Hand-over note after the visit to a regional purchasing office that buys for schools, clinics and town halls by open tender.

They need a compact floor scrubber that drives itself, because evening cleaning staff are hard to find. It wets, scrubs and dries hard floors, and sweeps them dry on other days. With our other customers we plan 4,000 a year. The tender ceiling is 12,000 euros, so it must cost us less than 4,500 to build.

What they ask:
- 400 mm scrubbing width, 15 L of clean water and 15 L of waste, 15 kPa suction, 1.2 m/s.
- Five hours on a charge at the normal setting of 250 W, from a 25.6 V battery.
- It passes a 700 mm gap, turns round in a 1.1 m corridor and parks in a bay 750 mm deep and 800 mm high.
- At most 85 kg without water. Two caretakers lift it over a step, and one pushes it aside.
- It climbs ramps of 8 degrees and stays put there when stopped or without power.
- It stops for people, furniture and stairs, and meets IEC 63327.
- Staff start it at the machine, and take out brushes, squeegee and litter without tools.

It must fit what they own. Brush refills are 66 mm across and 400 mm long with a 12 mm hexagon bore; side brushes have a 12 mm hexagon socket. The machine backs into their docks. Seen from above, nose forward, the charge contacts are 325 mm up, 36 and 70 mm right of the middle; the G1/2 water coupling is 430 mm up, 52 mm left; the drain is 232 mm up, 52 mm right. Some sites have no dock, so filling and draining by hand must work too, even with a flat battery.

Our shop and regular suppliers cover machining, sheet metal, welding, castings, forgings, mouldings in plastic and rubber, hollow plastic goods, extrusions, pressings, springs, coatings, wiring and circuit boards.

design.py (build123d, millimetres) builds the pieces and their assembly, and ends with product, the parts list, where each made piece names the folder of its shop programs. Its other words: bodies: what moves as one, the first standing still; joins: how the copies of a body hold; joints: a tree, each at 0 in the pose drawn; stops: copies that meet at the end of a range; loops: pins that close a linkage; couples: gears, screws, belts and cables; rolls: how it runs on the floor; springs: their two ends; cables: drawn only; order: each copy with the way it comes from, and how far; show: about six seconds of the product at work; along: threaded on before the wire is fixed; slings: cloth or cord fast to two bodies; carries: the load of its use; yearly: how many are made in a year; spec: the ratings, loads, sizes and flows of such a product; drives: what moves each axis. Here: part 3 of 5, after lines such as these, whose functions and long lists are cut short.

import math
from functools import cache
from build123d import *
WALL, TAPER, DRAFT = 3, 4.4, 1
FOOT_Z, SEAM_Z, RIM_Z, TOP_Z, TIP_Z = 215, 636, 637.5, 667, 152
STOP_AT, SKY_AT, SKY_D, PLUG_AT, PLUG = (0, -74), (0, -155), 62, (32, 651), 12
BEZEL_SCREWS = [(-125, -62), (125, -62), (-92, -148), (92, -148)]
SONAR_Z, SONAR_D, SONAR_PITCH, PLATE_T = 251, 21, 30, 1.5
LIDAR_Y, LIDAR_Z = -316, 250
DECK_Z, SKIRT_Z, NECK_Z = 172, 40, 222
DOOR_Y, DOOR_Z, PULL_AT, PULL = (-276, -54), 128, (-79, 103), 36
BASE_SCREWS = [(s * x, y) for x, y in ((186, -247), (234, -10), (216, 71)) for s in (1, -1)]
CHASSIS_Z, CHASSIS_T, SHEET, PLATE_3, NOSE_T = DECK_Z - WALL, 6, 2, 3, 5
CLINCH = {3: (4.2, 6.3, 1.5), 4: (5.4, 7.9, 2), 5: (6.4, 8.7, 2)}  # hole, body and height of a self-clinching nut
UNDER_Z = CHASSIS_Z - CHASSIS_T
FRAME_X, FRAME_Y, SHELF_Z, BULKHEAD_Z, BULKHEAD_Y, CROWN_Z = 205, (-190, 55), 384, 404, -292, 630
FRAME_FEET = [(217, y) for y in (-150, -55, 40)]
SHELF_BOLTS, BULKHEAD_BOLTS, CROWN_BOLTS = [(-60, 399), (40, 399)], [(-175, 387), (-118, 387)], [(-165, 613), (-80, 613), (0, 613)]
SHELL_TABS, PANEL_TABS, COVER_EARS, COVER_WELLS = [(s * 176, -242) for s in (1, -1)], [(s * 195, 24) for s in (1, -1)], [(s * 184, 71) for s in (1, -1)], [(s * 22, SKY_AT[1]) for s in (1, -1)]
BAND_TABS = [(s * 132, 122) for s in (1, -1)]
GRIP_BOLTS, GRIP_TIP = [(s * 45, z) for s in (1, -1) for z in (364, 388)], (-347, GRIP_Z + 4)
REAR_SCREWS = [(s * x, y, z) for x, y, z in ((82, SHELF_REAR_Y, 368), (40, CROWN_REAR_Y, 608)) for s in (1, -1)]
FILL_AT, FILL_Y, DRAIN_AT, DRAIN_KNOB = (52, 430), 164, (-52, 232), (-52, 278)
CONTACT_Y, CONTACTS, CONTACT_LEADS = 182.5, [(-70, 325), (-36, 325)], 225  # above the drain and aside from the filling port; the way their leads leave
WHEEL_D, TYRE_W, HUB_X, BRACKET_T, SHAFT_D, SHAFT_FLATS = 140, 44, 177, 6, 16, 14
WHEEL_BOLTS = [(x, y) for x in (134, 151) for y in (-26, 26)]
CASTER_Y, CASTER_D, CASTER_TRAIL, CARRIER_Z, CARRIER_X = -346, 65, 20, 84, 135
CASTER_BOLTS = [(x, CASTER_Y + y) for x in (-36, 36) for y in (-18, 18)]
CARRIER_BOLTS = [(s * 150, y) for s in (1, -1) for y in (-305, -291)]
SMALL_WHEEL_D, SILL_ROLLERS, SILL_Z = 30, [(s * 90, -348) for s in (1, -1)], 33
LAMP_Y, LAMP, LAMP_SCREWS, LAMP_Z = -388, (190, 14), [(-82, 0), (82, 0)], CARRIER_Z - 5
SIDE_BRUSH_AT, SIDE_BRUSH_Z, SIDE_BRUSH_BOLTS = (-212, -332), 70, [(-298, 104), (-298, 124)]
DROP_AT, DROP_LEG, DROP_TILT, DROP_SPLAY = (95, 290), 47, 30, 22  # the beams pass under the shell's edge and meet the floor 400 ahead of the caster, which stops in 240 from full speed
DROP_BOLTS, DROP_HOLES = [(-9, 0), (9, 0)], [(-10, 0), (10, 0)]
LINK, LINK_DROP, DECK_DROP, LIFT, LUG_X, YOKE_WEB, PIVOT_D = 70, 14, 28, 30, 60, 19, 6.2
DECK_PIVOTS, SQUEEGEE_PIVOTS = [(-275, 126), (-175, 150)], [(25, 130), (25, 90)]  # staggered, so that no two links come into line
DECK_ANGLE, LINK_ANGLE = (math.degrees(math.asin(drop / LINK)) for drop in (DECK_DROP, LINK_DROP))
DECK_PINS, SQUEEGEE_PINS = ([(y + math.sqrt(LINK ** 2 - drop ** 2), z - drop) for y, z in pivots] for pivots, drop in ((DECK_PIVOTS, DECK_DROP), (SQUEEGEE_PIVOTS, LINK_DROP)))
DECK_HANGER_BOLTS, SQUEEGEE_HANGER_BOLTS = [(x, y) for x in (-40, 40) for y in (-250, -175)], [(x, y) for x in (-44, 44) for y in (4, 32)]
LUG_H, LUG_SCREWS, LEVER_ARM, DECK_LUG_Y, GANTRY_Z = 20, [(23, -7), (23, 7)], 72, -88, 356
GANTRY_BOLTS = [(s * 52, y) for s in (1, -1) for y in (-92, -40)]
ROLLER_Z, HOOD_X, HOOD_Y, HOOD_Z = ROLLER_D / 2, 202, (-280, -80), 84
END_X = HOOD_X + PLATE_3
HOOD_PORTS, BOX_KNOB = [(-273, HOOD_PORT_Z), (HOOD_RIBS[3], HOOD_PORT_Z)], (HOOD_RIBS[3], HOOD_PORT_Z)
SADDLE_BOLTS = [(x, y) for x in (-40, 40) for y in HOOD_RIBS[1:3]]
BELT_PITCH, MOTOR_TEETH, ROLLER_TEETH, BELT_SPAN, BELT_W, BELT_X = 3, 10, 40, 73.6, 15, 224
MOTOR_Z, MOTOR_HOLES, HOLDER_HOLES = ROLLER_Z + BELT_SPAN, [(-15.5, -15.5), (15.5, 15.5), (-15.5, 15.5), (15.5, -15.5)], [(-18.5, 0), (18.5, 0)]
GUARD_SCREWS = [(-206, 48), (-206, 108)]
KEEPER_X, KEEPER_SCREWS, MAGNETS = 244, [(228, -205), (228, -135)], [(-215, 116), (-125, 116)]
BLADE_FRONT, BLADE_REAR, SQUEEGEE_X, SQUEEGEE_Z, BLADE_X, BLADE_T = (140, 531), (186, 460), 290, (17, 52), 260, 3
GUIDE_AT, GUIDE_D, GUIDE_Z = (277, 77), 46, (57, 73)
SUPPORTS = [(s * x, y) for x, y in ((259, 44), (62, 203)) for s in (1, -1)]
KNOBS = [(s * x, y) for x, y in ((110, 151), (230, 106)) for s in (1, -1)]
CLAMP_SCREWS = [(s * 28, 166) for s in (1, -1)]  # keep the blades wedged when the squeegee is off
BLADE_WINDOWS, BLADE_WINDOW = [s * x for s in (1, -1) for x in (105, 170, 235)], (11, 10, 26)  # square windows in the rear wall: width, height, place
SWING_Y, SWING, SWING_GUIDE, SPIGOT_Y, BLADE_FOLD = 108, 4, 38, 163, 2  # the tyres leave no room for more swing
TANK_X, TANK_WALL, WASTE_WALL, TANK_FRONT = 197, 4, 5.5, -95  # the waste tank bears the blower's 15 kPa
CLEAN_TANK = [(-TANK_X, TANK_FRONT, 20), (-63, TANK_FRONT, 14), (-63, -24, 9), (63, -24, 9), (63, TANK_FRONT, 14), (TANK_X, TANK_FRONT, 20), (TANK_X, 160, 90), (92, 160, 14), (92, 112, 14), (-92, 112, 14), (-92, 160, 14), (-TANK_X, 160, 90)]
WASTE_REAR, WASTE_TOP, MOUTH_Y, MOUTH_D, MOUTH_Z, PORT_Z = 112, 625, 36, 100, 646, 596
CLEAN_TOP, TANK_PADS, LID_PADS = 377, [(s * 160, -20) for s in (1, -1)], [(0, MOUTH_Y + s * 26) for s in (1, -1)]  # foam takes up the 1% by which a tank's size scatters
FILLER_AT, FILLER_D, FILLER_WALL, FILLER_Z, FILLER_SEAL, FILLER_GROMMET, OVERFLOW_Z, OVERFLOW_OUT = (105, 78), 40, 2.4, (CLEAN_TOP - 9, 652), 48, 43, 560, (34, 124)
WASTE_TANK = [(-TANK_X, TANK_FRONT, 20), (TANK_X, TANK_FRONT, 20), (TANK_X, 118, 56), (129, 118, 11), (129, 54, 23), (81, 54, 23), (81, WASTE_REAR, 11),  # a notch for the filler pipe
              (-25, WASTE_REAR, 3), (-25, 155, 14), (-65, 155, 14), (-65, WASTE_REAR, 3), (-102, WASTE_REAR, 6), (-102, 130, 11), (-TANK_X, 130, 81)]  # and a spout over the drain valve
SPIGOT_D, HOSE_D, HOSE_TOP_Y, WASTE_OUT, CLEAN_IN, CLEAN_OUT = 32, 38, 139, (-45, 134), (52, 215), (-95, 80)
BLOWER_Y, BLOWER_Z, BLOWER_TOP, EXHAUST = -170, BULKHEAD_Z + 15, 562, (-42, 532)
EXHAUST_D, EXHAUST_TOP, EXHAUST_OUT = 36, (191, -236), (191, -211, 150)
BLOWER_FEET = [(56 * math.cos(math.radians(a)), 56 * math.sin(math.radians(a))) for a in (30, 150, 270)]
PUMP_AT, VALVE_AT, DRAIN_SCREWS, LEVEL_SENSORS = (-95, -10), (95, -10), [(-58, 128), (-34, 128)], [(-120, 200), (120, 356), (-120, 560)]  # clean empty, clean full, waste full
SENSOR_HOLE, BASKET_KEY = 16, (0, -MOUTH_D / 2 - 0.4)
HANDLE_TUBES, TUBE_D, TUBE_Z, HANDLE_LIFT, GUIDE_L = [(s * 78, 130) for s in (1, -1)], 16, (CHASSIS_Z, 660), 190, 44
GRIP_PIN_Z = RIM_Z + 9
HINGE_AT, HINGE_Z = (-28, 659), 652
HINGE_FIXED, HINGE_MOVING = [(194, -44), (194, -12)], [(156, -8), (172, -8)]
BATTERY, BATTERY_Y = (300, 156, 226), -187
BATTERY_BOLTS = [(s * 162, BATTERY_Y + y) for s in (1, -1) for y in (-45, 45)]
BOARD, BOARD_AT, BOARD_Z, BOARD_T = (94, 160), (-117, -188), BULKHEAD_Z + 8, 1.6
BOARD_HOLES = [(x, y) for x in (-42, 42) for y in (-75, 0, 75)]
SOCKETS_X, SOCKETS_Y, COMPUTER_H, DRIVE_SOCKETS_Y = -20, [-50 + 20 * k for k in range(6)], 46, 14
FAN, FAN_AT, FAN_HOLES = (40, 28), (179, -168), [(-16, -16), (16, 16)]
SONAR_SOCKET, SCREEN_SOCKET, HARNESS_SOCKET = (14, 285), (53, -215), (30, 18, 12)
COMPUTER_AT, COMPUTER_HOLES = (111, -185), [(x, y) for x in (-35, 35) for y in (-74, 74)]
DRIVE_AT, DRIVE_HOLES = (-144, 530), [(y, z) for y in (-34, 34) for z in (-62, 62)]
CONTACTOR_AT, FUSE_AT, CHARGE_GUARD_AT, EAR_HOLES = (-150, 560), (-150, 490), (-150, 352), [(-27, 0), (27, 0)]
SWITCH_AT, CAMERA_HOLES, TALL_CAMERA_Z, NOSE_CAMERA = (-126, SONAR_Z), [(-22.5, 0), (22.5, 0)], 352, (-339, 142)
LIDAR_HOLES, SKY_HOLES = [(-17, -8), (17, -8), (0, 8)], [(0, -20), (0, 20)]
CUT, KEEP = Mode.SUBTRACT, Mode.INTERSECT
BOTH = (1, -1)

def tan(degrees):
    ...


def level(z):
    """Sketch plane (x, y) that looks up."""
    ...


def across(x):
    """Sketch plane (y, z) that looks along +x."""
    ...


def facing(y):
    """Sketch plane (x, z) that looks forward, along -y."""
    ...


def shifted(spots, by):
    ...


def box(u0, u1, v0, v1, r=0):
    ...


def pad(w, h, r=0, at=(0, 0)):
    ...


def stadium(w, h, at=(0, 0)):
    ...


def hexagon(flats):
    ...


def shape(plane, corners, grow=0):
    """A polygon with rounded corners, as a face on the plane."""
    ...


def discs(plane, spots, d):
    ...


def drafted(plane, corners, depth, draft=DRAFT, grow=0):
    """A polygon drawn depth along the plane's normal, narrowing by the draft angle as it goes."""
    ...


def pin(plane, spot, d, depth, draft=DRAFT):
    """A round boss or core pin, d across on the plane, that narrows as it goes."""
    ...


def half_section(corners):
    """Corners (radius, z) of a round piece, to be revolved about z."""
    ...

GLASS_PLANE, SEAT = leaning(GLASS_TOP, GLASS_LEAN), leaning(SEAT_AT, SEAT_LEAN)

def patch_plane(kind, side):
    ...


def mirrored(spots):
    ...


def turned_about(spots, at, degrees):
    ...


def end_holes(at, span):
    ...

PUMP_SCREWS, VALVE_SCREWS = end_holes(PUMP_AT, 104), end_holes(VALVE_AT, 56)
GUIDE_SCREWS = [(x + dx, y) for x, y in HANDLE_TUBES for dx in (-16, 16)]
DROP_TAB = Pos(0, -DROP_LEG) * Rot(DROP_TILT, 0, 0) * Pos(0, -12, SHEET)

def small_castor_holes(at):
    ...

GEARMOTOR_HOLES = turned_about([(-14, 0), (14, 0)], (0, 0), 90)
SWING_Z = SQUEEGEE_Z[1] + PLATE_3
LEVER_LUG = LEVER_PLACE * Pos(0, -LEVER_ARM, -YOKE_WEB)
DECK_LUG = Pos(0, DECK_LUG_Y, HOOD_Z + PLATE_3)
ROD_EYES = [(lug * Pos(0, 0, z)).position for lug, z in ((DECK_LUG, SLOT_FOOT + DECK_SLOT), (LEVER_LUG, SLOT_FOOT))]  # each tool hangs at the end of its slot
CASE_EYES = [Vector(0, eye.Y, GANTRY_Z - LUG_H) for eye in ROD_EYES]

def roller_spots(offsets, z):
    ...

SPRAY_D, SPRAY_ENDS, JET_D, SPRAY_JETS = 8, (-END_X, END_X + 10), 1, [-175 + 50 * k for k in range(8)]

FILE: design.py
def make_spray_bar():
    """Along z; the jets point to -x. They wet the sweep roller where it runs down to the floor."""
    with BuildPart() as bar:
        revolve(half_section(box(SPRAY_D / 2 - 1, SPRAY_D / 2, *SPRAY_ENDS)), Axis.Z)
        extrude(discs(across(0), [(0, z) for z in SPRAY_JETS], JET_D), -5, mode=CUT)
    return bar.part


def make_spray_plug():
    with BuildPart() as plug:
        revolve(half_section([(0, -1.5), (5, -1.5), (5, 0), (3.25, 0), (3.25, 7), (2.5, 8), (0, 8)]), Axis.Z)
    return plug.part


def make_push_elbow(d, depth, side):
    """Push-fit elbow for a tube d across; its port for a tube side across points along +x."""
    mid, top = depth + side / 2 + 2, depth + side + 6
    with BuildPart() as elbow:
        revolve(half_section([(d / 2, 0), (d / 2 + 3, 0), (d / 2 + 3, top, 2), (0, top), (0, top - 3), (d / 2 - 1, top - 3), (d / 2 - 1, depth), (d / 2, depth)]), Axis.Z)
        extrude(discs(across(0), [(0, mid)], side + 4), d / 2 + 16)
        extrude(discs(level(depth), [(0, 0)], d - 2), top - 3 - depth, mode=CUT)
        extrude(discs(across(0), [(0, mid)], 0.75 * side), d, mode=CUT)
        extrude(discs(across(d / 2 + 4), [(0, mid)], side), 12, mode=CUT)
    return elbow.part


# ======================================================================================== Squeegee
def blade_arc(arc, grow, z0, z1, draft=0):
    """The disc whose rear edge is that arc, grown by grow at z0."""
    y, r = arc
    return pin(level(z0), (0, y - r), 2 * (r + grow), z1 - z0, draft)


def crescent(inset, half, z0, z1, draft=DRAFT, corner=0):
    """What lies inset inside both arcs at z0, half long each way, and narrows toward z1."""
    with BuildPart() as band:
        add(blade_arc(BLADE_REAR, -inset, z0, z1, draft))
        add(blade_arc(BLADE_FRONT, inset - tan(draft), z0 - 1, z1 + 1, -draft), mode=CUT)
        add(drafted(level(z0), box(-half, half, 0, 250), z1 - z0, draft), mode=KEEP)
        if corner:
            fillet(band.edges().filter_by(lambda e: e.geom_type != GeomType.CIRCLE and e.bounding_box().size.Z > 5), corner)
    return band.part.solid()


def squeegee_room():
    room = crescent(WALL, SQUEEGEE_X - WALL, SQUEEGEE_Z[0] - 1, SQUEEGEE_Z[1] - WALL, 0.6, 3)
    return room.fillet(WALL / 3, room.faces().sort_by(Axis.Z)[-1].edges())


def squeegee_top_holes():
    top = SQUEEGEE_Z[1]
    screws = [pin(level(top), spot, 5.6, -WALL) for spot in KNOBS + CLAMP_SCREWS] + [pin(level(top), spot, 4.6, -WALL) for at in SUPPORTS for spot in small_castor_holes(at)]
    return screws + [pin(level(GUIDE_Z[0]), (s * GUIDE_AT[0], GUIDE_AT[1]), 7, -9, 0) for s in BOTH]


def blade_windows():
    w, h, z = BLADE_WINDOW
    inside = blade_arc(BLADE_REAR, -WALL - 1, 0, SQUEEGEE_Z[1])
    return [drafted(facing(200), pad(w, h, 1, (x, z)), 120, 0.6, 0.5) - inside for x in BLADE_WINDOWS]


def make_squeegee_body():
    low, top = SQUEEGEE_Z
    with BuildPart() as squeegee:
        add(crescent(0, SQUEEGEE_X, low, top, 0.6, 6))
        for x, y in SUPPORTS:
            add(drafted(level(top - WALL), pad(26, 50, 8, (x, y + math.copysign(11, 100 - y))), WALL, 0.6))
        add(squeegee_room(), mode=CUT)
        for s in BOTH:
            add(pin(level(top - 6), (s * GUIDE_AT[0], GUIDE_AT[1]), 12.6, GUIDE_Z[0] - top + 6, 0))
        add(pin(level(top), (0, SPIGOT_Y), SPIGOT_D + 0.2, 26, 0.5))
        add(pin(level(top - WALL), (0, SPIGOT_Y), SPIGOT_D - 4.4, 30, 0.5), mode=CUT)
        add(squeegee_top_holes(), mode=CUT)
        add(blade_windows(), mode=CUT)
    return squeegee.part


CLAMP_INSET, CLAMP_Z = WALL + BLADE_T - 0.4, (SQUEEGEE_Z[0] + 1, SQUEEGEE_Z[1] - WALL)


def clamp_room():
    room = crescent(CLAMP_INSET + 2.2, BLADE_X - 2.2, CLAMP_Z[0] - 1, CLAMP_Z[1] - 2.2, 0.6, 1.5)
    return room.fillet(1, room.faces().sort_by(Axis.Z)[-1].edges())


def clamp_top_holes():
    return [pin(level(CLAMP_Z[1]), spot, 6, -8, 0) + pin(level(CLAMP_Z[1]), spot, 5.8, -12, 1) for spot in KNOBS + CLAMP_SCREWS]


def make_blade_clamp():
    """Knobs and screws draw it up into the body, where it wedges both blades."""
    low, top = CLAMP_Z
    with BuildPart() as clamp:
        add(crescent(CLAMP_INSET, BLADE_X, low, top, 0.6, 3.7))
        fillet(clamp.faces().sort_by(Axis.Z)[-1].edges(), 3)
        add(clamp_room(), mode=CUT)
        for spot in KNOBS + CLAMP_SCREWS:
            add(pin(level(top - 1), spot, 11.5, -13.5))
        add(pin(level(top - 3), (0, SPIGOT_Y), SPIGOT_D - 4.4, 4), mode=CUT)
        add(clamp_top_holes(), mode=CUT)
    return clamp.part


BLADE_TOP, BLADE_NOTCHES, BLADE_NOTCH = SQUEEGEE_Z[1] - WALL, 9, (5, 7)


def blade_radius(front):
    """Inside radius of a blade as it lies in the body."""
    return BLADE_FRONT[1] + WALL - 0.05 if front else BLADE_REAR[1] - WALL - BLADE_T + 0.05


def blade_sweep(front):
    return 2 * round(math.degrees(math.asin(BLADE_X / (blade_radius(front) + BLADE_T))) - 0.5)


def make_blade(front):
    """A rubber strip curved about z, with its middle on +y; notches in the front one let the water in."""
    r, sweep = blade_radius(front), blade_sweep(front)
    with BuildPart() as blade:
        revolve(half_section(box(r, r + BLADE_T, 0, BLADE_TOP)).rotate(Axis.Z, 90 - sweep / 2), Axis.Z, sweep)
        if front:
            with PolarLocations(r, BLADE_NOTCHES, 90 - sweep * 0.4, sweep * 0.8, endpoint=True):
                Box(12, BLADE_NOTCH[0], 2 * BLADE_NOTCH[1], mode=CUT)
    return blade.part


def make_front_blade():
    return make_blade(True)


def make_rear_blade():
    return make_blade(False)


GUIDE_H = GUIDE_Z[1] - GUIDE_Z[0] - 0.5


def make_guide_roller():
    r, mid = GUIDE_D / 2, GUIDE_H / 2
    half = [(4.15, mid), (7, mid), (7.2, 1.5), (r - 3.7, 1.5), (r - 3.5, mid), (r - 0.3, mid, 1.5)]
    with BuildPart() as roller:
        revolve(half_section([*half, (r, 0), *[(u, -z, *rest) for u, z, *rest in half[::-1]]]), Axis.Z)
        for s in BOTH:  # spokes
            for k in range(5):
                add(Rot(0, 0, 72 * k) * drafted(Plane.XY, box(6, r - 2.5, -1.2, 1.2), s * (mid - 1)))
    return roller.part


def make_knob(d, length):
    """Star knob with an M5 stud; z = 0 is its shoulder."""
    with BuildPart() as knob:
        revolve(half_section([(0, -length), (1.9, -length), (2.5, 0.6 - length), (2.5, 0), (6, 0), (6, 8), (d / 2, 13), (d / 2, d * 0.8, 2), (0, d * 0.8)]), Axis.Z)
        with PolarLocations(d / 2 + 1.5, 5):
            Cylinder(d * 0.17, 60, mode=CUT)
    return knob.part


# ======================================================================================== Water and air
def tank_form(plan, low, high, grow=0, foot=10):
    with BuildPart() as form:
        extrude(shape(level(low - grow), plan, grow), high - low + 2 * grow)
        fillet(form.edges().group_by(Axis.Z)[0], foot + grow)
        fillet(form.edges().group_by(Axis.Z)[-1], 10 + grow)
    return form.part.solid()


def clean_tank_form(grow=0):
    with BuildPart() as form:
        add(tank_form(CLEAN_TANK, CHASSIS_Z, CLEAN_TOP, grow))
        for s in BOTH:  # dimples that clear the tips of the wheel brackets' screws
            add(drafted(level(CHASSIS_Z - 1), pad(52, 88, 20, (s * (WHEEL_BOLTS[0][0] + WHEEL_BOLTS[-1][0]) / 2, 0)), 3 - grow, 65, -grow / math.cos(math.radians(65))), mode=CUT)
    return form.part.solid()


def waste_tank_form(grow=0):
    with BuildPart() as form:
        add(tank_form(WASTE_TANK, SHELF_Z, WASTE_TOP, grow, 7))
        extrude(shape(across(-85), [(WASTE_REAR - 20, WASTE_TOP + 20), (WASTE_REAR + 70, WASTE_TOP - 85), (WASTE_REAR + 70, WASTE_TOP + 20)], -grow), 80, mode=CUT)  # the spout's roof slopes under the handle's guide
        extrude(discs(level(WASTE_TOP - 20), [(0, MOUTH_Y)], MOUTH_D + 32 + 2 * grow), MOUTH_Z - WASTE_TOP + 20 + grow)
        fillet(form.edges().group_by(Axis.Z)[-1], 7 + grow)
        fillet(form.edges().filter_by(GeomType.CIRCLE).filter_by(lambda e: abs(e.radius - MOUTH_D / 2 - 16 - grow) < 0.01).sort_by(Axis.Z)[0], 1.5 - grow)
    return form.part.solid()


# Ports: (plane on the outer face, spot, diameter). The clean tank vents and overflows by its filler pipe; the waste tank drains through its floor.
CLEAN_PORTS = [(facing(WASTE_REAR), CLEAN_IN, 16), (level(CHASSIS_Z), CLEAN_OUT, 16), (level(CLEAN_TOP), FILLER_AT, FILLER_SEAL), *((facing(TANK_FRONT), spot, SENSOR_HOLE) for spot in LEVEL_SENSORS[:2])]
WASTE_PORTS = [(facing(WASTE_REAR), (0, PORT_Z), 36), (level(SHELF_Z), WASTE_OUT, 25), (facing(TANK_FRONT), (0, PORT_Z), 36), (facing(TANK_FRONT), LEVEL_SENSORS[2], SENSOR_HOLE),
               (level(MOUTH_Z), shifted([BASKET_KEY], (0, MOUTH_Y))[0], 5)]


def make_clean_tank():
    with BuildPart() as tank:
        add(clean_tank_form())
        add(clean_tank_form(-TANK_WALL), mode=CUT)
        for plane, spot, d in CLEAN_PORTS:
            extrude(discs(plane, [spot], d), TANK_WALL + 1, both=True, mode=CUT)
    return tank.part


def make_waste_tank():
    with BuildPart() as tank:
        add(waste_tank_form())
        add(waste_tank_form(-WASTE_WALL), mode=CUT)
        for plane, spot, d in [*WASTE_PORTS, (level(MOUTH_Z), (0, MOUTH_Y), MOUTH_D)]:
            extrude(discs(plane, [spot], d), WASTE_WALL + 1, both=True, mode=CUT)
    return tank.part


def make_elbow(d, reach, drop, spigot, stub=10, wall=2):
    """Tank fitting: a stub d across goes into the wall at the origin, and reach further along -y its spigot points down."""
    bore = min(d, spigot) - 2 * wall
    with BuildPart() as elbow:
        extrude(discs(facing(stub), [(0, 0)], d), stub + reach)
        extrude(discs(facing(0), [(0, 0)], d + 7), 2.5)
        extrude(discs(level(d / 2 + 1), [(0, -reach)], d + 1), -d - 2)
        extrude(discs(level(0), [(0, -reach)], spigot), -drop)
        extrude(discs(facing(stub), [(0, 0)], bore - 0.5), stub + reach, mode=CUT)
        extrude(discs(level(bore / 2 + 0.5), [(0, -reach)], bore), -drop - bore, mode=CUT)
    return elbow.part


BARB_REACH, BARB_DROP = 26, 24


def make_barb_elbow():
    """Its 10 mm barb takes a 12 x 9 tube."""
    return make_elbow(16, BARB_REACH, BARB_DROP, 10, 6, 1)


def make_drain_spigot():
    """z = 0 is under the tank's floor; its stub ends flush with the inside."""
    with BuildPart() as spigot:
        revolve(half_section([(10.5, WASTE_WALL), (12.5, WASTE_WALL), (12.5, 0), (14.5, 0), (14.5, -3), (12.5, -3), (12.5, -23), (11.7, -24), (10.5, -24)]), Axis.Z)
    return spigot.part


def make_filler_pipe():
    """Leads from under the lid, past the waste tank, into the clean one."""
    low, top = FILLER_Z
    with BuildPart() as pipe:
        revolve(half_section(box(FILLER_D / 2 - FILLER_WALL, FILLER_D / 2, 0, top - low)), Axis.Z)
        extrude(discs(facing(0), [(0, OVERFLOW_Z - low)], 16), -FILLER_D, mode=CUT)
    return pipe.part


def make_filler_seal():
    """A top-hat seal with a lip that the pipe stands on; z = 0 is under its flange."""
    bore, r, lip = FILLER_D / 2 - 0.4, FILLER_SEAL / 2 + 0.4, FILLER_Z[0] - CLEAN_TOP
    with BuildPart() as seal:
        revolve(half_section([(bore + 1, 2), (r + 3, 2), (r + 3, 0), (r, 0), (r, lip), (r - 1.5, lip - 3), (bore - 2, lip - 3), (bore - 2, lip), (bore, lip), (bore, 1)]), Axis.Z)
    return seal.part


def make_filler_cap():
    """Pushed on by hand; z = 0 is the pipe's top."""
    r = FILLER_D / 2
    with BuildPart() as cap:
        revolve(half_section([(0, 0), (r - 0.3, 0), (r - 0.3, -12), (r + 0.5, -13), (r + 2, -13), (r + 2, -1), (r + 4, -1), (r + 4, 2, 1), (0, 2)]), Axis.Z)
    return cap.part


AIR_GASKET, AIR_GASKET_T, AIR_SQUEEZE, LID_GASKET = (40, 74), 12, 4, (MOUTH_D + 10, MOUTH_D + 18, 3)
FLOAT_Y, FLOAT_REACH, BASKET_RIM = TANK_FRONT + WASTE_WALL + 1, 47, 2
FLOAT_SEAT, FLOAT_SLOTS, FLOAT_FLOOR, FLOAT_D = 8.5, (-48, 4), -90, 34  # heights over the air port; the slots reach below the full tank's level
FLOAT_SLOT_W, FLOAT_FRONT_TOP = 17, -23  # the slots in front end under the socket


def make_air_elbow():
    reach, drop = TANK_FRONT - BLOWER_Y, PORT_Z - BLOWER_TOP - AIR_GASKET_T + AIR_SQUEEZE
    with BuildPart() as elbow:
        add(make_elbow(36, reach, drop, 36, FLOAT_Y - TANK_FRONT))
        revolve(shape(Plane.XY, [(15.75, 5), (17.5, 5), (17.5, 14), (17.95, 14.5), (17.95, 15.5), (17.3, 18), (17.3, 21), (15.75, 21)]), Axis.Y)  # the stub's bead snaps into the float cage
        extrude(discs(level(-drop), [(0, -reach)], 76), 5)
        extrude(discs(level(-drop), [(0, -reach)], 32), 5, mode=CUT)
    return elbow.part


def make_ring(inner, outer, t):
    with BuildPart() as ring:
        extrude(discs(Plane.XY, [(0, 0)], outer), t)
        extrude(discs(Plane.XY, [(0, 0)], inner), t, mode=CUT)
    return ring.part


def make_air_gasket():
    return make_ring(*AIR_GASKET, AIR_GASKET_T)


def make_lid_gasket():
    return make_ring(*LID_GASKET)


def make_float_valve():
    """Socket for the air elbow's stub at y = 0. The ball lies in a still well under the air's way, and wide slots all round keep the water in it level with the tank's; near the top the air draws the ball onto its seat."""
    cage, seat, (low, high) = Pos(0, FLOAT_REACH), FLOAT_SEAT, FLOAT_SLOTS
    with BuildPart() as valve:
        extrude(discs(facing(0), [(0, 0)], 40), -FLOAT_REACH + 8)
        extrude(discs(level(22), [(0, FLOAT_REACH)], 44), FLOAT_FLOOR - 24)
        extrude(shape(level(-2), box(-19.5, 19.5, 14, FLOAT_REACH)), 24)
        revolve(shape(Plane.XY, [(0, 0), (18.3, 0), (17.55, 1.5), (17.55, 7.4), (18.05, 7.9), (18.05, 11), (17.55, 11.5), (17.55, FLOAT_REACH - 22), (0, FLOAT_REACH - 22)]), Axis.Y, mode=CUT)
        extrude(shape(across(-17.7), [(16, 0), (FLOAT_REACH - 22, 0), (FLOAT_REACH - 22, seat + 2), (FLOAT_REACH, seat + 2), (FLOAT_REACH, 20), (16, 20)]), 35.4, mode=CUT)
        add(cage * Solid.revolve(half_section([(0, 20), (20, 20), (20, seat + 2), (13, seat + 2), (13, seat), (20, high), (20, FLOAT_FLOOR), (0, FLOAT_FLOOR)]), 360, Axis.Z), mode=CUT)
        for start, top in ((30, high), (210, FLOAT_FRONT_TOP)):
            with Locations((0, FLOAT_REACH, (low + top) / 2)), PolarLocations(20, 3, start, 180):
                Box(10, FLOAT_SLOT_W, top - low, mode=CUT)
        extrude(discs(level(FLOAT_FLOOR), [(0, FLOAT_REACH + 14)], 5), -2, mode=CUT)
    return valve.part


def make_float_ball():
    with BuildPart() as ball:
        Sphere(FLOAT_D / 2)
    return ball.part


def make_air_filter():
    """A sleeve over the float valve's slots, notched for its socket; z = 0 is the air port's height."""
    with BuildPart() as sleeve:
        revolve(half_section(box(21, 27, FLOAT_SLOTS[0] - 11, FLOAT_SEAT)), Axis.Z)
        extrude(shape(level(-20), box(-30, 30, -30, -7)), 30, mode=CUT)
    return sleeve.part


BASKET_DEPTH = 76


def basket_room():
    return pin(level(3), (0, 0), MOUTH_D - 4.6, -BASKET_DEPTH - 1, 2)


def basket_window():
    return drafted(facing(70), pad(44, 44, 10, (0, PORT_Z - MOUTH_Z)), 35)


def basket_slots(side):
    """The air leaves by these, well above the water."""
    return [drafted(across(side * 60), pad(4, 40, 1, (y, 28 - BASKET_DEPTH)), -side * 18) for y in (-12, -4, 4, 12)]


def make_basket():
    """Catches solids under the suction inlet; its flange lies on the tank's mouth at z = 0."""
    with BuildPart() as basket:
        add(pin(Plane.XY, (0, 0), MOUTH_D + 8, BASKET_RIM, 0))
        add(pin(Plane.XY, BASKET_KEY, 4.4, -5))  # a key turns the window to the inlet
        add(pin(Plane.XY, (0, 0), MOUTH_D - 0.8, -BASKET_DEPTH, 2))
        add(basket_room(), mode=CUT)
        add(basket_window(), mode=CUT)
        add(basket_slots(1) + basket_slots(-1), mode=CUT)
        for k in range(-4, 5):
            extrude(shape(level(-BASKET_DEPTH), stadium(3, 76 - 2.4 * k * k, (8 * k, 0))), 2, mode=CUT)
    return basket.part


def make_tank_lid():
    """A spigot centres it in the basket. Two foam pads under the robot's lid press it on its gasket; the vacuum then squeezes that by a third."""
    with BuildPart() as lid:
        add(pin(Plane.XY, (0, 0), MOUTH_D + 22, 4, 3))
        add(drafted(level(4), stadium(70, 3), 8))
        add(pin(Plane.XY, (0, 0), MOUTH_D - 6, -7, 3) - pin(Plane.XY, (0, 0), MOUTH_D - 10.4, -8, -1))
    return lid.part


HOSE_Z, HOSE_BORE = (SQUEEGEE_Z[1] + 8, PORT_Z - 20), 30  # stretched onto its spigots


def make_suction_hose():
    """Ribbed, with a smooth cuff at each end; half way up it steps forward with the rear wall."""
    low, high = HOSE_Z
    ribs = [(z, HOSE_D / 2 - 2.2 * (k % 2)) for k, z in enumerate(range(low + 24, high - 22, 6))]
    centre = lambda z: SPIGOT_Y + (HOSE_TOP_Y - SPIGOT_Y) * min(max((z - 276) / 96, 0), 1)
    ring = lambda z, r: Wire.make_circle(r, Plane((0, centre(z), z)))
    with BuildPart() as hose:
        add(Solid.make_loft([ring(z, r) for z, r in [(low, HOSE_D / 2), *ribs, (high, HOSE_D / 2)]], True))
        add(Solid.make_loft([ring(z, HOSE_BORE / 2) for z in (low - 1, 276, 372, high + 1)], True), mode=CUT)
    return hose.part


DRAIN_TOP, DRAIN_KNOB_Y = 262, 166


def make_drain_hose():
    return make_ring(23.5, 31, SHELF_Z - DRAIN_TOP - 6)

def make_drain_valve():
    """Motorised ball valve, shut; its outlet cup looks through the rear cover. Drawn in place."""
    x, z = DRAIN_AT
    with BuildPart() as valve:
        extrude(shape(level(CHASSIS_Z), box(-68, -24, 116, 160, 4)), DRAIN_TOP - CHASSIS_Z)
        extrude(discs(level(DRAIN_TOP), [WASTE_OUT], 25), 18)
        extrude(discs(facing(160), [DRAIN_AT], 50), -35)
        extrude(shape(facing(DRAIN_KNOB_Y), box(x - 14, x + 14, DRAIN_TOP - 10, DRAIN_KNOB[1] + 14, 4)), 14)
        extrude(discs(facing(DRAIN_KNOB_Y), [DRAIN_KNOB], 8.1), 11, mode=CUT)
        extrude(discs(facing(195), [DRAIN_AT], 44), 22, mode=CUT)
        extrude(discs(facing(173), [DRAIN_AT], 25), -14)
        extrude(discs(facing(188), [DRAIN_AT], 19), 30, mode=CUT)
        extrude(discs(level(z), [WASTE_OUT], 21), 60, mode=CUT)
        extrude(discs(level(CHASSIS_Z), DRAIN_SCREWS, 4), 10, mode=CUT)
    return valve.part


def make_drain_knob():
    """Turns the drain valve by hand, without power; z = 0 is the gearbox's face."""
    with BuildPart() as knob:
        revolve(half_section([(0, -10), (4, -10), (4, 0.1), (12.5, 0.1), (12.5, 23, 1), (0, 23)]), Axis.Z)
        for s in BOTH:
            extrude(shape(level(11), box(s * 2.5, s * 14, -14, 14)), 12, mode=CUT)
    return knob.part


def make_fill_coupling():
    """Dock coupling with a G1/2 tail; z = 0 is its collar."""
    with BuildPart() as coupling:
        revolve(half_section([(5, 14), (9, 14), (10, 12), (10, 3), (14, 3), (14, 0), (10.5, 0), (10.5, -11), (6, -11), (6, -18), (5, -18)]), Axis.Z)
    return coupling.part


def make_hex_nut(d, flats, height):
    with BuildPart() as nut:
        extrude(shape(Plane.XY, hexagon(flats)), height)
        extrude(discs(Plane.XY, [(0, 0)], d), height, mode=CUT)
    return nut.part


def make_strainer():
    """Tank outlet with a mesh bowl; z = 0 is the tank's floor."""
    with BuildPart() as strainer:
        revolve(half_section([(5, 8), (7.5, 8), (8, 7), (8, 0), (16, 0), (16, -42, 5), (0, -42), (0, -38), (13, -38), (13, -4), (5, -4)]), Axis.Z)
    return strainer.part


def make_footed(w, length, height, span, d=4.5, foot=3):
    """A unit on a foot with two screw holes along y."""
    with BuildPart() as unit:
        extrude(shape(Plane.XY, pad(min(w, 20), span + 12, 4)), foot)
        extrude(shape(Plane.XY, pad(w, length, 4)), height)
        extrude(discs(Plane.XY, end_holes((0, 0), span), d), foot, mode=CUT)
    return unit.part


def make_pump():
    with BuildPart() as pump:
        extrude(shape(Plane.XY, pad(20, 116, 4)), 3)
        extrude(shape(facing(45), pad(40, 42, 8, (0, 21))), 36)
        extrude(discs(facing(10), [(0, 20)], 36), 55)
        extrude(discs(Plane.XY, end_holes((0, 0), 104), 4.5), 3, mode=CUT)
    return pump.part


def make_blower():
    """Bypass blower, inlet up; z = 0 is its mounting ring."""
    top = BLOWER_TOP - BLOWER_Z
    spot = (EXHAUST[0], EXHAUST[1] - BLOWER_Z)
    with BuildPart() as blower:
        revolve(half_section([(0, 0), (44, 0), (44, 80), (65, 88, 4), (65, top, 8), (17, top), (17, top - 12), (58, top - 12), (58, 98), (0, 98)]), Axis.Z)
        extrude(discs(Plane.XY, BLOWER_FEET, 18), 6)
        extrude(shape(Plane.XY, [(1.05 * x, 1.05 * y) for x, y in BLOWER_FEET], 6), 6)
        extrude(discs(across(0), [spot], 38), 82)
        extrude(discs(across(-5), [spot], 32), 87, mode=CUT)
        extrude(discs(Plane.XY, BLOWER_FEET, 4), 6, mode=CUT)
        with Locations((0, 0, 22)), PolarLocations(44, 18):
            Box(6, 5, 24, mode=CUT)
    return blower.part


def make_muffler():
    """Rubber, stretched onto the blower's outlet."""
    with BuildPart() as muffler:
        revolve(half_section([(18, 0), (22, 0), (22, 16), (27, 20), (27, 48, 4), (16, 48), (16, 64), (14, 64), (14, 16), (18, 16)]), Axis.Z)
    return muffler.part


def make_exhaust_hose():
    """Takes the damp air past the electrics and out under the chassis."""
    y, z = BLOWER_Y + EXHAUST[0], EXHAUST[1]
    with BuildPart() as hose:
        with BuildLine():
            FilletPolyline((116, y, z), (140, y, z), (*EXHAUST_TOP, z), (*EXHAUST_TOP, 300), (*EXHAUST_OUT[:2], 230), EXHAUST_OUT, radius=28)
        with BuildSketch(across(116)):
            with Locations((y, z)):
                Circle(EXHAUST_D / 2)
                Circle(HOSE_BORE / 2, mode=CUT)
        sweep()
    return hose.part


def make_isolator():
    """Rubber buffer with an M4 stud at one end and an M4 hole at the other."""
    with BuildPart() as isolator:
        revolve(half_section([(0, -5), (2, -5), (2, 0), (7.5, 0), (7.5, 15), (2, 15), (2, 8), (0, 8)]), Axis.Z)
    return isolator.part


# ======================================================================================== Handle and lid hinges
TUBE_L, TUBE_WALL = TUBE_Z[1] - TUBE_Z[0], 2
STOP_PIN_Z = CROWN_Z - SHEET - GUIDE_L - HANDLE_LIFT - 1.5


def make_handle_tube():
    with BuildPart() as tube:
        revolve(half_section(box(TUBE_D / 2 - TUBE_WALL, TUBE_D / 2, 0, TUBE_L)), Axis.Z)
        extrude(discs(facing(0), [(0, z - TUBE_Z[0]) for z in (STOP_PIN_Z, GRIP_PIN_Z)], 3), 10, both=True, mode=CUT)
    return tube.part


def make_handle_guide():
    """Hangs under the crown plate, which shuts the O-ring in."""
    with BuildPart() as guide:
        add(pin(Plane.XY, (0, 0), TUBE_D + 7, -GUIDE_L, 0.6))
        add(drafted(Plane.XY, stadium(40, 8), -3))
        for s in BOTH:
            add(pin(Plane.XY, (s * 16, 0), 7.4, -12))
            add(drafted(Plane.XY, pad(6, 5, 0, (s * 12.5, 0)), -12))
            add(pin(Plane.XY, (s * 16, 0), 2.7, -10, 0.5), mode=CUT)
        add(pin(Plane.XY, (0, 0), TUBE_D + 1.0, -GUIDE_L, 0.5), mode=CUT)
        add(pin(Plane.XY, (0, 0), TUBE_D + 3.4, -2.6, 0), mode=CUT)
    return guide.part


def make_tube_bush():
    """Slit clip bearing for 2 mm sheet; z = 0 is under its flange."""
    r = TUBE_D / 2
    with BuildPart() as bush:
        revolve(half_section([(r + 0.15, 1), (r + 3, 1), (r + 3, 0), (r + 1, 0), (r + 1, -SHEET), (r + 1.4, -SHEET), (r + 0.8, -5), (r + 0.15, -5)]), Axis.Z)
        extrude(shape(Plane.XY, box(0, 12, -1.5, 1.5)), 6, both=True, mode=CUT)
    return bush.part


def make_hinge_half(side, moving):
    """Friction hinge. Drawn in place."""
    y, z = HINGE_AT
    holes = [(side * u, v) for u, v in (HINGE_MOVING if moving else HINGE_FIXED)]
    x0, x1 = (149, 179) if moving else (184.5, 201)
    leaf = box(side * x0, side * x1, *((y - 2, -1) if moving else (-50, -6)), 2)
    with BuildPart() as hinge:
        extrude(shape(level(HINGE_Z - SHEET), leaf), SHEET)
        extrude(shape(across(side * x0), [(y - 4, HINGE_Z - 1), (y + 4, HINGE_Z - 1), (y + 4, z + 4, 4), (y - 4, z + 4, 4)]), side * (x1 - x0))
        extrude(discs(level(HINGE_Z), holes, 3.8), -SHEET, mode=CUT)
        extrude(discs(across(side * 160), [HINGE_AT], 4), side * 25, mode=CUT if moving else Mode.ADD)
        if not moving:
            extrude(discs(across(side * 179.1), [HINGE_AT], 8), side * 6)
    return hinge.part


# ======================================================================================== Electrics
def make_battery():
    w, depth, h = BATTERY
    with BuildPart() as battery:
        extrude(shape(level(6), pad(w, depth, 8)), h - 6)
        for x, y in BATTERY_BOLTS:
            extrude(shape(Plane.XY, pad(52, 18, 4, (x - math.copysign(16, x), y - BATTERY_Y))), 6)
        extrude(shape(across(-w / 2), pad(36, 22, 3, (0, h - 40))), -12)
        extrude(discs(Plane.XY, shifted(BATTERY_BOLTS, (0, -BATTERY_Y)), 6.6), 6, mode=CUT)
    return battery.part


def make_control_board():
    with BuildPart() as board:
        extrude(shape(Plane.XY, pad(*BOARD, 3)), BOARD_T)
        extrude(discs(Plane.XY, BOARD_HOLES, 3.2), BOARD_T, mode=CUT)
    return board.part


def make_computer():
    with BuildPart() as computer:
        extrude(shape(Plane.XY, pad(84, 160, 4)), 3)
        extrude(shape(Plane.XY, pad(94, 134, 4)), COMPUTER_H)
        with Locations((20, 0, COMPUTER_H)), GridLocations(8, 0, 6, 1):
            Box(5, 140, 20, mode=CUT)
        with Locations([(SOCKETS_X, y, COMPUTER_H) for y in SOCKETS_Y]):
            Box(7, 14, 12, mode=CUT)
        extrude(discs(Plane.XY, COMPUTER_HOLES, 4.5), 3, mode=CUT)
    return computer.part


def make_wheel_drive():
    with BuildPart() as drive:
        extrude(shape(Plane.XY, pad(84, 140, 3)), 30)
        with Locations((DRIVE_SOCKETS_Y, 0, 30)), GridLocations(0, 32, 1, 4):
            Box(11, 24, 12, mode=CUT)
        extrude(discs(Plane.XY, DRIVE_HOLES, 4), 8, mode=CUT)
    return drive.part


def make_fan():
    """Draws the warm air off the electrics and blows it out under the chassis; fresh air comes in by the lidar's slot. z = 0 is its mounting face."""
    w, h = FAN
    with BuildPart() as fan:
        extrude(shape(Plane.XY, pad(w, w, 4)), h)
        extrude(discs(Plane.XY, [(0, 0)], SPIGOT_D), -20)
        revolve(half_section([(0, -20), (14.5, -20), (14.5, 0), (19, 6), (19, h), (0, h)]), Axis.Z, mode=CUT)
        extrude(discs(level(10), [(0, 0)], 20), h - 11)
        with Locations((0, 0, 12)), PolarLocations(14, 4, 45):
            Box(12, 2, 4)
        extrude(discs(Plane.XY, FAN_HOLES, 3.4), h, mode=CUT)
    return fan.part


def make_fan_hose():
    return make_ring(HOSE_BORE, EXHAUST_D, BULKHEAD_Z - 6 - EXHAUST_OUT[2])


def make_harness_socket():
    """Where a cover's lead is plugged in, within a hand's reach."""
    length, w, h = HARNESS_SOCKET
    with BuildPart() as block:
        extrude(shape(Plane.XY, pad(length, w, 1)), h)
        with Locations((0, 0, h / 2)), GridLocations(length, 0, 2, 1):
            Box(12, w - 4, h - 4, mode=CUT)
    return block.part


def make_depth_camera():
    """z = 0 is its back."""
    with BuildPart() as camera:
        extrude(shape(Plane.XY, stadium(90, 25)), 25)
        extrude(discs(Plane.XY, CAMERA_HOLES, 3), 7, mode=CUT)
        extrude(discs(level(25), [(-30, 0), (-8, 0), (20, 0)], 9), -1.5, mode=CUT)
    return camera.part


def make_sky_camera():
    with BuildPart() as camera:
        add(make_footed(26, 26, 20, 40, 3.4, 2))
        extrude(discs(level(20), [(0, 0)], 16), 13)
    return camera.part


def make_panel_unit():
    """A 22 mm switch or socket; z = 0 is the panel's face, and it reaches out to the service flap."""
    with BuildPart() as unit:
        revolve(half_section([(0, 30), (10, 30, 1.5), (10, 24), (14, 24), (14, 0), (11, 0), (11, -14), (9, -14), (9, -26), (0, -26)]), Axis.Z)
    return unit.part


def make_level_sensor():
    with BuildPart() as sensor:
        revolve(half_section([(0, -20), (6, -14), (6, 0), (12, 0), (12, 7, 2), (0, 7)]), Axis.Z)
    return sensor.part


CONTACT = (17, 5, 8, 14)  # head across and high, thread, length


def make_charge_contact():
    """z = 0 is under its head."""
    head_d, head_h, d, length = CONTACT
    with BuildPart() as contact:
        revolve(half_section([(0, head_h), (head_d / 2, head_h, 1.5), (head_d / 2, 0), (d / 2, 0), (d / 2, 0.8 - length), (d / 2 - 0.8, -length), (0, -length)]), Axis.Z)
    return contact.part


CONTACT_NUT, TERMINAL = 4, (1.5, 22)  # height of a thin nut; thickness and reach of a ring terminal


def make_ring_terminal():
    """Clamped between two nuts, so that no plastic lies in the joint."""
    t, reach = TERMINAL
    with BuildPart() as terminal:
        extrude(shape(Plane.XY, [(-7, -7, 7), (7, -7, 5), (reach - 10, -2), (reach - 10, 2), (7, 7, 5), (-7, 7, 7)]), t)
        extrude(discs(across(reach - 11), [(0, t / 2)], 5.5), 11)
        extrude(discs(Plane.XY, [(0, 0)], 8.4), t, mode=CUT)
    return terminal.part


# ======================================================================================== Standard parts
HEADS = {"ISO7380": {3: (5.7, 1.65), 4: (7.6, 2.2), 5: (9.5, 2.75), 6: (10.5, 3.3)}, "ISO4762": {3: (5.5, 3), 4: (7, 4), 5: (8.5, 5), 6: (10, 6)}, "TAPPING": {3.5: (6.6, 2.9)}}


@cache
def make_screw(name):
    standard, size = name.split()
    d, length = (float(v) for v in size.lstrip("M").split("x"))
    head, high = HEADS[standard][d]
    tip = [(0.1 * d, -length), (d / 2, 0.8 * d - length)] if standard == "TAPPING" else [(0.38 * d, -length), (d / 2, 0.12 * d - length)]
    crown = [(head / 2, 0.9 * high), (0.45 * head, high)] if standard == "ISO4762" else [(head / 2, 0.2 * high), (0.43 * head, 0.6 * high), (0.3 * head, high)]
    with BuildPart() as screw:
        revolve(half_section([(0, -length), *tip, (d / 2, 0), (head / 2, 0), *crown, (0, high)]), Axis.Z)
        extrude(shape(level(high), hexagon(0.62 * d)), -0.6 * high, mode=CUT)
    return screw.part


def make_plug(d, length):
    """Dowel or magnet: a plain round with broken edges, from z = 0 up."""
    with BuildPart() as plug:
        extrude(discs(Plane.XY, [(0, 0)], d), length)
        chamfer(plug.edges().filter_by(GeomType.CIRCLE), 0.2)
    return plug.part


def make_grommet(hole, t):
    """For a hole in sheet t thick, which lies from z = 0 up."""
    r = hole / 2
    with BuildPart() as grommet:
        revolve(half_section([(r - 2, -1.5), (r - 0.4, -1.5), (r + 0.5, 0), (r, 0), (r, t), (r + 1, t), (r + 1, t + 1.5, 0.6), (r - 2, t + 1.5, 0.6)]), Axis.Z)
    return grommet.part


def make_tank_grommet():
    """A top-hat seal, squeezed by 23% between tank and sensor; z = 0 is under its flange."""
    with BuildPart() as grommet:
        revolve(half_section([(5.7, 2), (11, 2), (11, 0), (8.3, 0), (8.3, -7), (7.5, -9), (5.7, -9)]), Axis.Z)
    return grommet.part


def make_liner(slot, t):
    """Edge strip round a slot in sheet t thick, which lies from z = 0 up."""
    w, h, _ = slot
    with BuildPart() as liner:
        extrude(shape(Plane.XY, stadium(w, h)), t)
        extrude(shape(Plane.XY, stadium(w, h), 1.5), -1)
        extrude(shape(level(-1), stadium(w, h), -1), t + 1, mode=CUT)
    return liner.part


def make_clinch_nut(d):
    shank, across_body, high = CLINCH[d]
    with BuildPart() as nut:
        revolve(half_section([(d / 2, -0.9), (shank / 2, -0.9), (shank / 2, 0), (across_body / 2, 0), (across_body / 2, high), (d / 2, high)]), Axis.Z)
    return nut.part


def make_lock_nut(d):
    """ISO 10511, with its nylon ring on top."""
    flats, steel, high = {6: (10, 5.2, 7), 16: (24, 14.8, 19.6)}[d]
    with BuildPart() as nut:
        add(make_hex_nut(d, flats, steel))
        revolve(half_section([(d / 2, steel), (0.47 * flats, steel), (0.4 * flats, high), (d / 2, high)]), Axis.Z)
    return nut.part


def make_o_ring(bore, cord):
    with BuildPart() as ring:
        Torus((bore + cord) / 2, cord / 2)
    return ring.part


def make_grub(d, length):
    with BuildPart() as grub:
        revolve(half_section([(0, -length), (0.38 * d, -length), (d / 2, 0.12 * d - length), (d / 2, 0), (0, 0)]), Axis.Z)
        extrude(shape(Plane.XY, hexagon(d / 2)), -length * 0.4, mode=CUT)
    return grub.part


def make_insert(d):
    with BuildPart() as insert:
        revolve(half_section(box(d / 2, d / 2 + 0.5, -8, 0)), Axis.Z)
    return insert.part


# ======================================================================================== Places
def on(plane, spots, way=1):
    """Places on a plane, with z along its normal, or against it."""
    return [plane.location * Location((u, v, 0), (0 if way > 0 else 180, 0, 0)) for u, v in spots]


def both_sides(x, spots, way=1):
    return [place for s in BOTH for place in on(across(s * x), spots, s * way)]


HERE, FLIP, HALF_TURN = Location(), Rot(180, 0, 0), Rot(0, 0, 180)
AXLE = [(0, WHEEL_D / 2)]
HUBS = both_sides(HUB_X, AXLE)
CASTER, CASTER_AXLE = Pos(0, CASTER_Y, CARRIER_Z), (0, CASTER_Y + CASTER_TRAIL, CASTER_D / 2)
SUPPORT_Z, SUPPORT_AXLE_Z = SQUEEGEE_Z[1] - WALL, SMALL_WHEEL_D / 2 + BLADE_FOLD  # the blades fold over before the wheels bear
GEARMOTOR = Pos(*SIDE_BRUSH_AT, SIDE_BRUSH_Z + PLATE_3)
ROLLER_AXES, MOTOR_AXES = roller_spots([(0, 0)], ROLLER_Z), roller_spots([(0, 0)], MOTOR_Z)
HOLDERS = both_sides(END_X, ROLLER_AXES)
BIG_PULLEYS, SMALL_PULLEYS = ([place * Rot(0, 0, -90) for place in on(across(-BELT_X), axes, -1)] for axes in (ROLLER_AXES, MOTOR_AXES))
LINK_PIVOTS = [place for spot in DECK_PIVOTS + DECK_PINS + SQUEEGEE_PIVOTS + SQUEEGEE_PINS for place in both_sides(LUG_X, [spot])]
SWING_PIVOTS = on(level(SWING_Z), [(k * SWING_GUIDE, SWING_Y) for k in (0, 1, -1)])
PIVOTS = LINK_PIVOTS + SWING_PIVOTS
YOKES = [Pos(0, *DECK_PIVOTS[0]) * Rot(-DECK_ANGLE, 0, 0) * Rot(0, 180, 0), Pos(0, *DECK_PIVOTS[1]) * Rot(-DECK_ANGLE, 0, 0), Pos(0, *SQUEEGEE_PIVOTS[1]) * Rot(-LINK_ANGLE, 0, 0)]
LUGS = [DECK_LUG, LEVER_LUG, *(Pos(0, eye.Y, GANTRY_Z) * FLIP for eye in CASE_EYES)]
EYES = [(eye.Y, eye.Z) for eye in ROD_EYES + CASE_EYES]
SONARS = [patch_plane(kind, s).location * Pos(u * SONAR_PITCH / 2, 0, -0.3) for kind in ("front", "side", "rear") for s in BOTH for u in BOTH]
GUIDES = on(level(GUIDE_Z[0]), mirrored([GUIDE_AT]))
STOP, FLOAT_AT = Pos(*STOP_AT, TOP_Z), (0, FLOAT_Y, PORT_Z)
FILL = on(facing(FILL_Y), [FILL_AT], -1)[0]
BLOWER_SPOTS = shifted(BLOWER_FEET, (0, BLOWER_Y))
DROP_BRACKETS = [on(facing(BULKHEAD_Y), [(s * DROP_AT[0], DROP_AT[1])])[0] * Rot(0, 0, s * DROP_SPLAY) for s in BOTH]
DROP_SENSORS = [place * DROP_TAB for place in DROP_BRACKETS]
CONTACT_SEATS = [place * Rot(0, 0, CONTACT_LEADS) for place in on(facing(CONTACT_Y - SHEET), CONTACTS)]
HARNESS_SOCKETS = both_sides(FRAME_X, [SONAR_SOCKET]) + [Pos(*SCREEN_SOCKET, CROWN_Z) * Rot(0, 0, 90)]
PULL_PLACE = Plane((253.4 + (DECK_Z - PULL_AT[1] + PULL / 2) * tan(1.2), *PULL_AT), x_dir=(0, 1, 0), z_dir=(1, 0, 0)).location

SCREWS = {  # stainless, with a locking patch on each machine thread; all hidden by the covers
    "Wheel bracket screw": ("ISO7380 M6x12", on(level(UNDER_Z - BRACKET_T), mirrored(WHEEL_BOLTS), -1)),
    "Nose carrier screw": ("ISO7380 M5x10", on(level(UNDER_Z - NOSE_T), CARRIER_BOLTS, -1)),
    "Caster screw": ("ISO7380 M6x16", on(level(CARRIER_Z - 3), CASTER_BOLTS, -1)),
    "Sill roller screw": ("ISO7380 M4x12", on(level(CARRIER_Z + NOSE_T), [h for at in SILL_ROLLERS for h in small_castor_holes(at)])),
    "Lamp screw": ("ISO7380 M3x16", on(level(LAMP_Z - BOARD_T - 9.8), shifted(LAMP_SCREWS, (0, LAMP_Y)), -1)),
    "Drop sensor screw": ("ISO7380 M3x8", [sensor * place for sensor in DROP_SENSORS for place in on(level(-SHEET), DROP_HOLES, -1)]),
    "Drop bracket screw": ("ISO7380 M3x6", [bracket * place for bracket in DROP_BRACKETS for place in on(level(SHEET), DROP_BOLTS)]),
    "Grip screw": ("ISO7380 M5x8", on(facing(BULKHEAD_Y - PLATE_3), GRIP_BOLTS)),
    "Fan screw": ("ISO4762 M3x35", on(level(BULKHEAD_Z + FAN[1]), shifted(FAN_HOLES, FAN_AT))),
    "Charge guard screw": ("ISO7380 M4x8", on(across(-FRAME_X - 3), shifted(EAR_HOLES, CHARGE_GUARD_AT), -1)),
    "Brush bracket screw": ("ISO7380 M5x8", on(across(-CARRIER_X - PLATE_3), SIDE_BRUSH_BOLTS, -1)),
    "Gearmotor screw": ("ISO7380 M3x8", on(level(SIDE_BRUSH_Z), shifted(GEARMOTOR_HOLES, SIDE_BRUSH_AT), -1)),
    "Hub screw": ("ISO7380 M3x8", [GEARMOTOR * Pos(0, 0, -24.5) * FLIP]),
    "Nose camera screw": ("ISO7380 M3x12", on(facing(NOSE_CAMERA[0] + CHASSIS_T), shifted(CAMERA_HOLES, (0, NOSE_CAMERA[1])), -1)),
    "Base screw": ("ISO7380 M4x8", on(level(DECK_Z), BASE_SCREWS)),
    "Keeper screw": ("ISO7380 M4x6", on(level(UNDER_Z - SHEET), KEEPER_SCREWS, -1)),
    "Pump screw": ("ISO7380 M4x8", on(level(UNDER_Z - 3), PUMP_SCREWS + VALVE_SCREWS, -1)),
    "Drain valve screw": ("ISO7380 M4x12", on(level(UNDER_Z), DRAIN_SCREWS, -1)),
    "Deck hanger screw": ("ISO7380 M5x12", on(level(CHASSIS_Z), DECK_HANGER_BOLTS)),
    "Squeegee hanger screw": ("ISO7380 M5x8", on(level(UNDER_Z - PLATE_3), SQUEEGEE_HANGER_BOLTS, -1)),
    "Post screw": ("ISO7380 M5x12", on(level(UNDER_Z), GANTRY_BOLTS, -1)),
    "Gantry screw": ("ISO7380 M5x8", on(level(GANTRY_Z + PLATE_3), GANTRY_BOLTS)),
    "Lug screw": ("ISO7380 M3x6", [lug * place for lug in LUGS for place in on(level(PLATE_3), LUG_SCREWS)]),
    "Saddle screw": ("ISO7380 M5x10", on(level(HOOD_Z + PLATE_3), SADDLE_BOLTS)),
    "Drive plate screw": ("ISO4762 M5x12", on(across(-END_X), HOOD_PORTS, -1)),
    "Motor screw": ("ISO7380 M3x8", on(across(-END_X), roller_spots(MOTOR_HOLES, MOTOR_Z), -1)),
    "Holder screw": ("ISO7380 M3x6", [holder * place for holder in HOLDERS for place in on(level(3), HOLDER_HOLES)]),
    "Guard screw": ("ISO4762 M3x5", on(across(-END_X - SHEET), GUARD_SCREWS, -1)),
    "Support screw": ("ISO7380 M4x8", on(level(SQUEEGEE_Z[1]), [h for at in SUPPORTS for h in small_castor_holes(at)])),
    "Clamp screw": ("ISO7380 M5x10", on(level(SQUEEGEE_Z[1]), CLAMP_SCREWS)),
    "Battery screw": ("ISO7380 M6x12", on(level(CHASSIS_Z + 6), BATTERY_BOLTS)),
    "Frame screw": ("ISO7380 M5x8", on(level(CHASSIS_Z + SHEET), mirrored(FRAME_FEET))),
    "Shelf screw": ("ISO7380 M4x6", both_sides(FRAME_X, SHELF_BOLTS)),
    "Bulkhead screw": ("ISO7380 M4x6", both_sides(FRAME_X, BULKHEAD_BOLTS)),
    "Crown screw": ("ISO7380 M4x6", both_sides(FRAME_X + SHEET, CROWN_BOLTS)),
    "Isolator screw": ("ISO7380 M4x8", on(level(BULKHEAD_Z - SHEET), BLOWER_SPOTS, -1)),
    "Board screw": ("ISO7380 M3x6", on(level(BOARD_Z + BOARD_T), shifted(BOARD_HOLES, BOARD_AT))),
    "Computer screw": ("ISO7380 M4x8", on(level(BULKHEAD_Z + 3), shifted(COMPUTER_HOLES, COMPUTER_AT))),
    "Wheel drive screw": ("ISO7380 M4x8", on(across(FRAME_X), shifted(DRIVE_HOLES, DRIVE_AT))),
    "Contactor screw": ("ISO7380 M4x8", on(across(SHEET + 3 - FRAME_X), shifted(EAR_HOLES, CONTACTOR_AT) + shifted(EAR_HOLES, FUSE_AT))),
    "Lidar screw": ("ISO7380 M3x8", on(level(LIDAR_Z + SHEET), shifted(LIDAR_HOLES, (0, LIDAR_Y)))),
    "Tall camera screw": ("ISO7380 M3x8", on(facing(BULKHEAD_Y + SHEET), turned_about(CAMERA_HOLES, (0, TALL_CAMERA_Z), 90), -1)),
    "Sky camera screw": ("ISO7380 M3x6", on(level(CROWN_Z + 2), shifted(SKY_HOLES, SKY_AT))),
    "Guide screw": ("TAPPING 3.5x9.5", on(level(CROWN_Z), GUIDE_SCREWS)),
    "Bezel screw": ("TAPPING 3.5x13", on(SEAT.offset(-WALL), BEZEL_SCREWS, -1)),
    "Hinge screw": ("TAPPING 3.5x9.5", on(level(HINGE_Z - SHEET), mirrored(HINGE_FIXED) + mirrored(HINGE_MOVING), -1)),
    "Shell screw": ("ISO7380 M4x8", on(level(CROWN_Z + 2.4), SHELL_TABS + PANEL_TABS)),
    "Band screw": ("ISO7380 M4x6", on(level(CROWN_Z + 2), BAND_TABS)),
    "Top screw": ("ISO7380 M4x6", on(level(CROWN_Z + SHEET), COVER_EARS + COVER_WELLS)),
    "Rear cover screw": ("ISO7380 M4x6", [on(facing(y + SHEET), [(x, z)], -1)[0] for x, y, z in REAR_SCREWS]),
}


def behind_screws(name, grip, hosts):
    """(sheet, place) of the nut behind each screw of a kind."""
    places = SCREWS[name][1]
    return [(hosts[k * len(hosts) // len(places)], place * Pos(0, 0, -grip) * FLIP) for k, place in enumerate(places)]


CROWN, SHELF, BULKHEAD, POSTS = ["Crown plate-1"], ["Tank shelf-1"], ["Bulkhead-1"], ["Gantry post-1", "Gantry post-2"]
CLINCHED = {  # sheet of 2 and 3 mm is too thin to tap
    "Small clinch nut": (3, [nut for kind in (("Sky camera screw", 4, CROWN), ("Drop bracket screw", 4, BULKHEAD), ("Fan screw", FAN[1] + SHEET, BULKHEAD)) for nut in behind_screws(*kind)]),
    "Clinch nut": (4, [nut for kind in (
        ("Shelf screw", 4, SHELF), ("Bulkhead screw", 4, BULKHEAD), ("Computer screw", 5, BULKHEAD), ("Crown screw", 4, ["Left frame-1", "Right frame-1"]), ("Contactor screw", 5, ["Right frame-1"]),
        ("Charge guard screw", 5, ["Right frame-1"]), ("Shell screw", 4.4, CROWN), ("Band screw", 4, CROWN), ("Top screw", 4, CROWN), ("Rear cover screw", 4, SHELF + CROWN)) for nut in behind_screws(*kind)]),
    "Large clinch nut": (5, [nut for kind in (("Deck hanger screw", 9, ["Deck hanger-1"]), ("Post screw", 9, POSTS), ("Gantry screw", 6, POSTS), ("Grip screw", 5, BULKHEAD)) for nut in behind_screws(*kind)]),
}
PIVOT_NUTS, CASTER_NUTS = [place * Pos(0, 0, -PLATE_3) * FLIP for place in PIVOTS], on(level(CARRIER_Z + NOSE_T), CASTER_BOLTS)
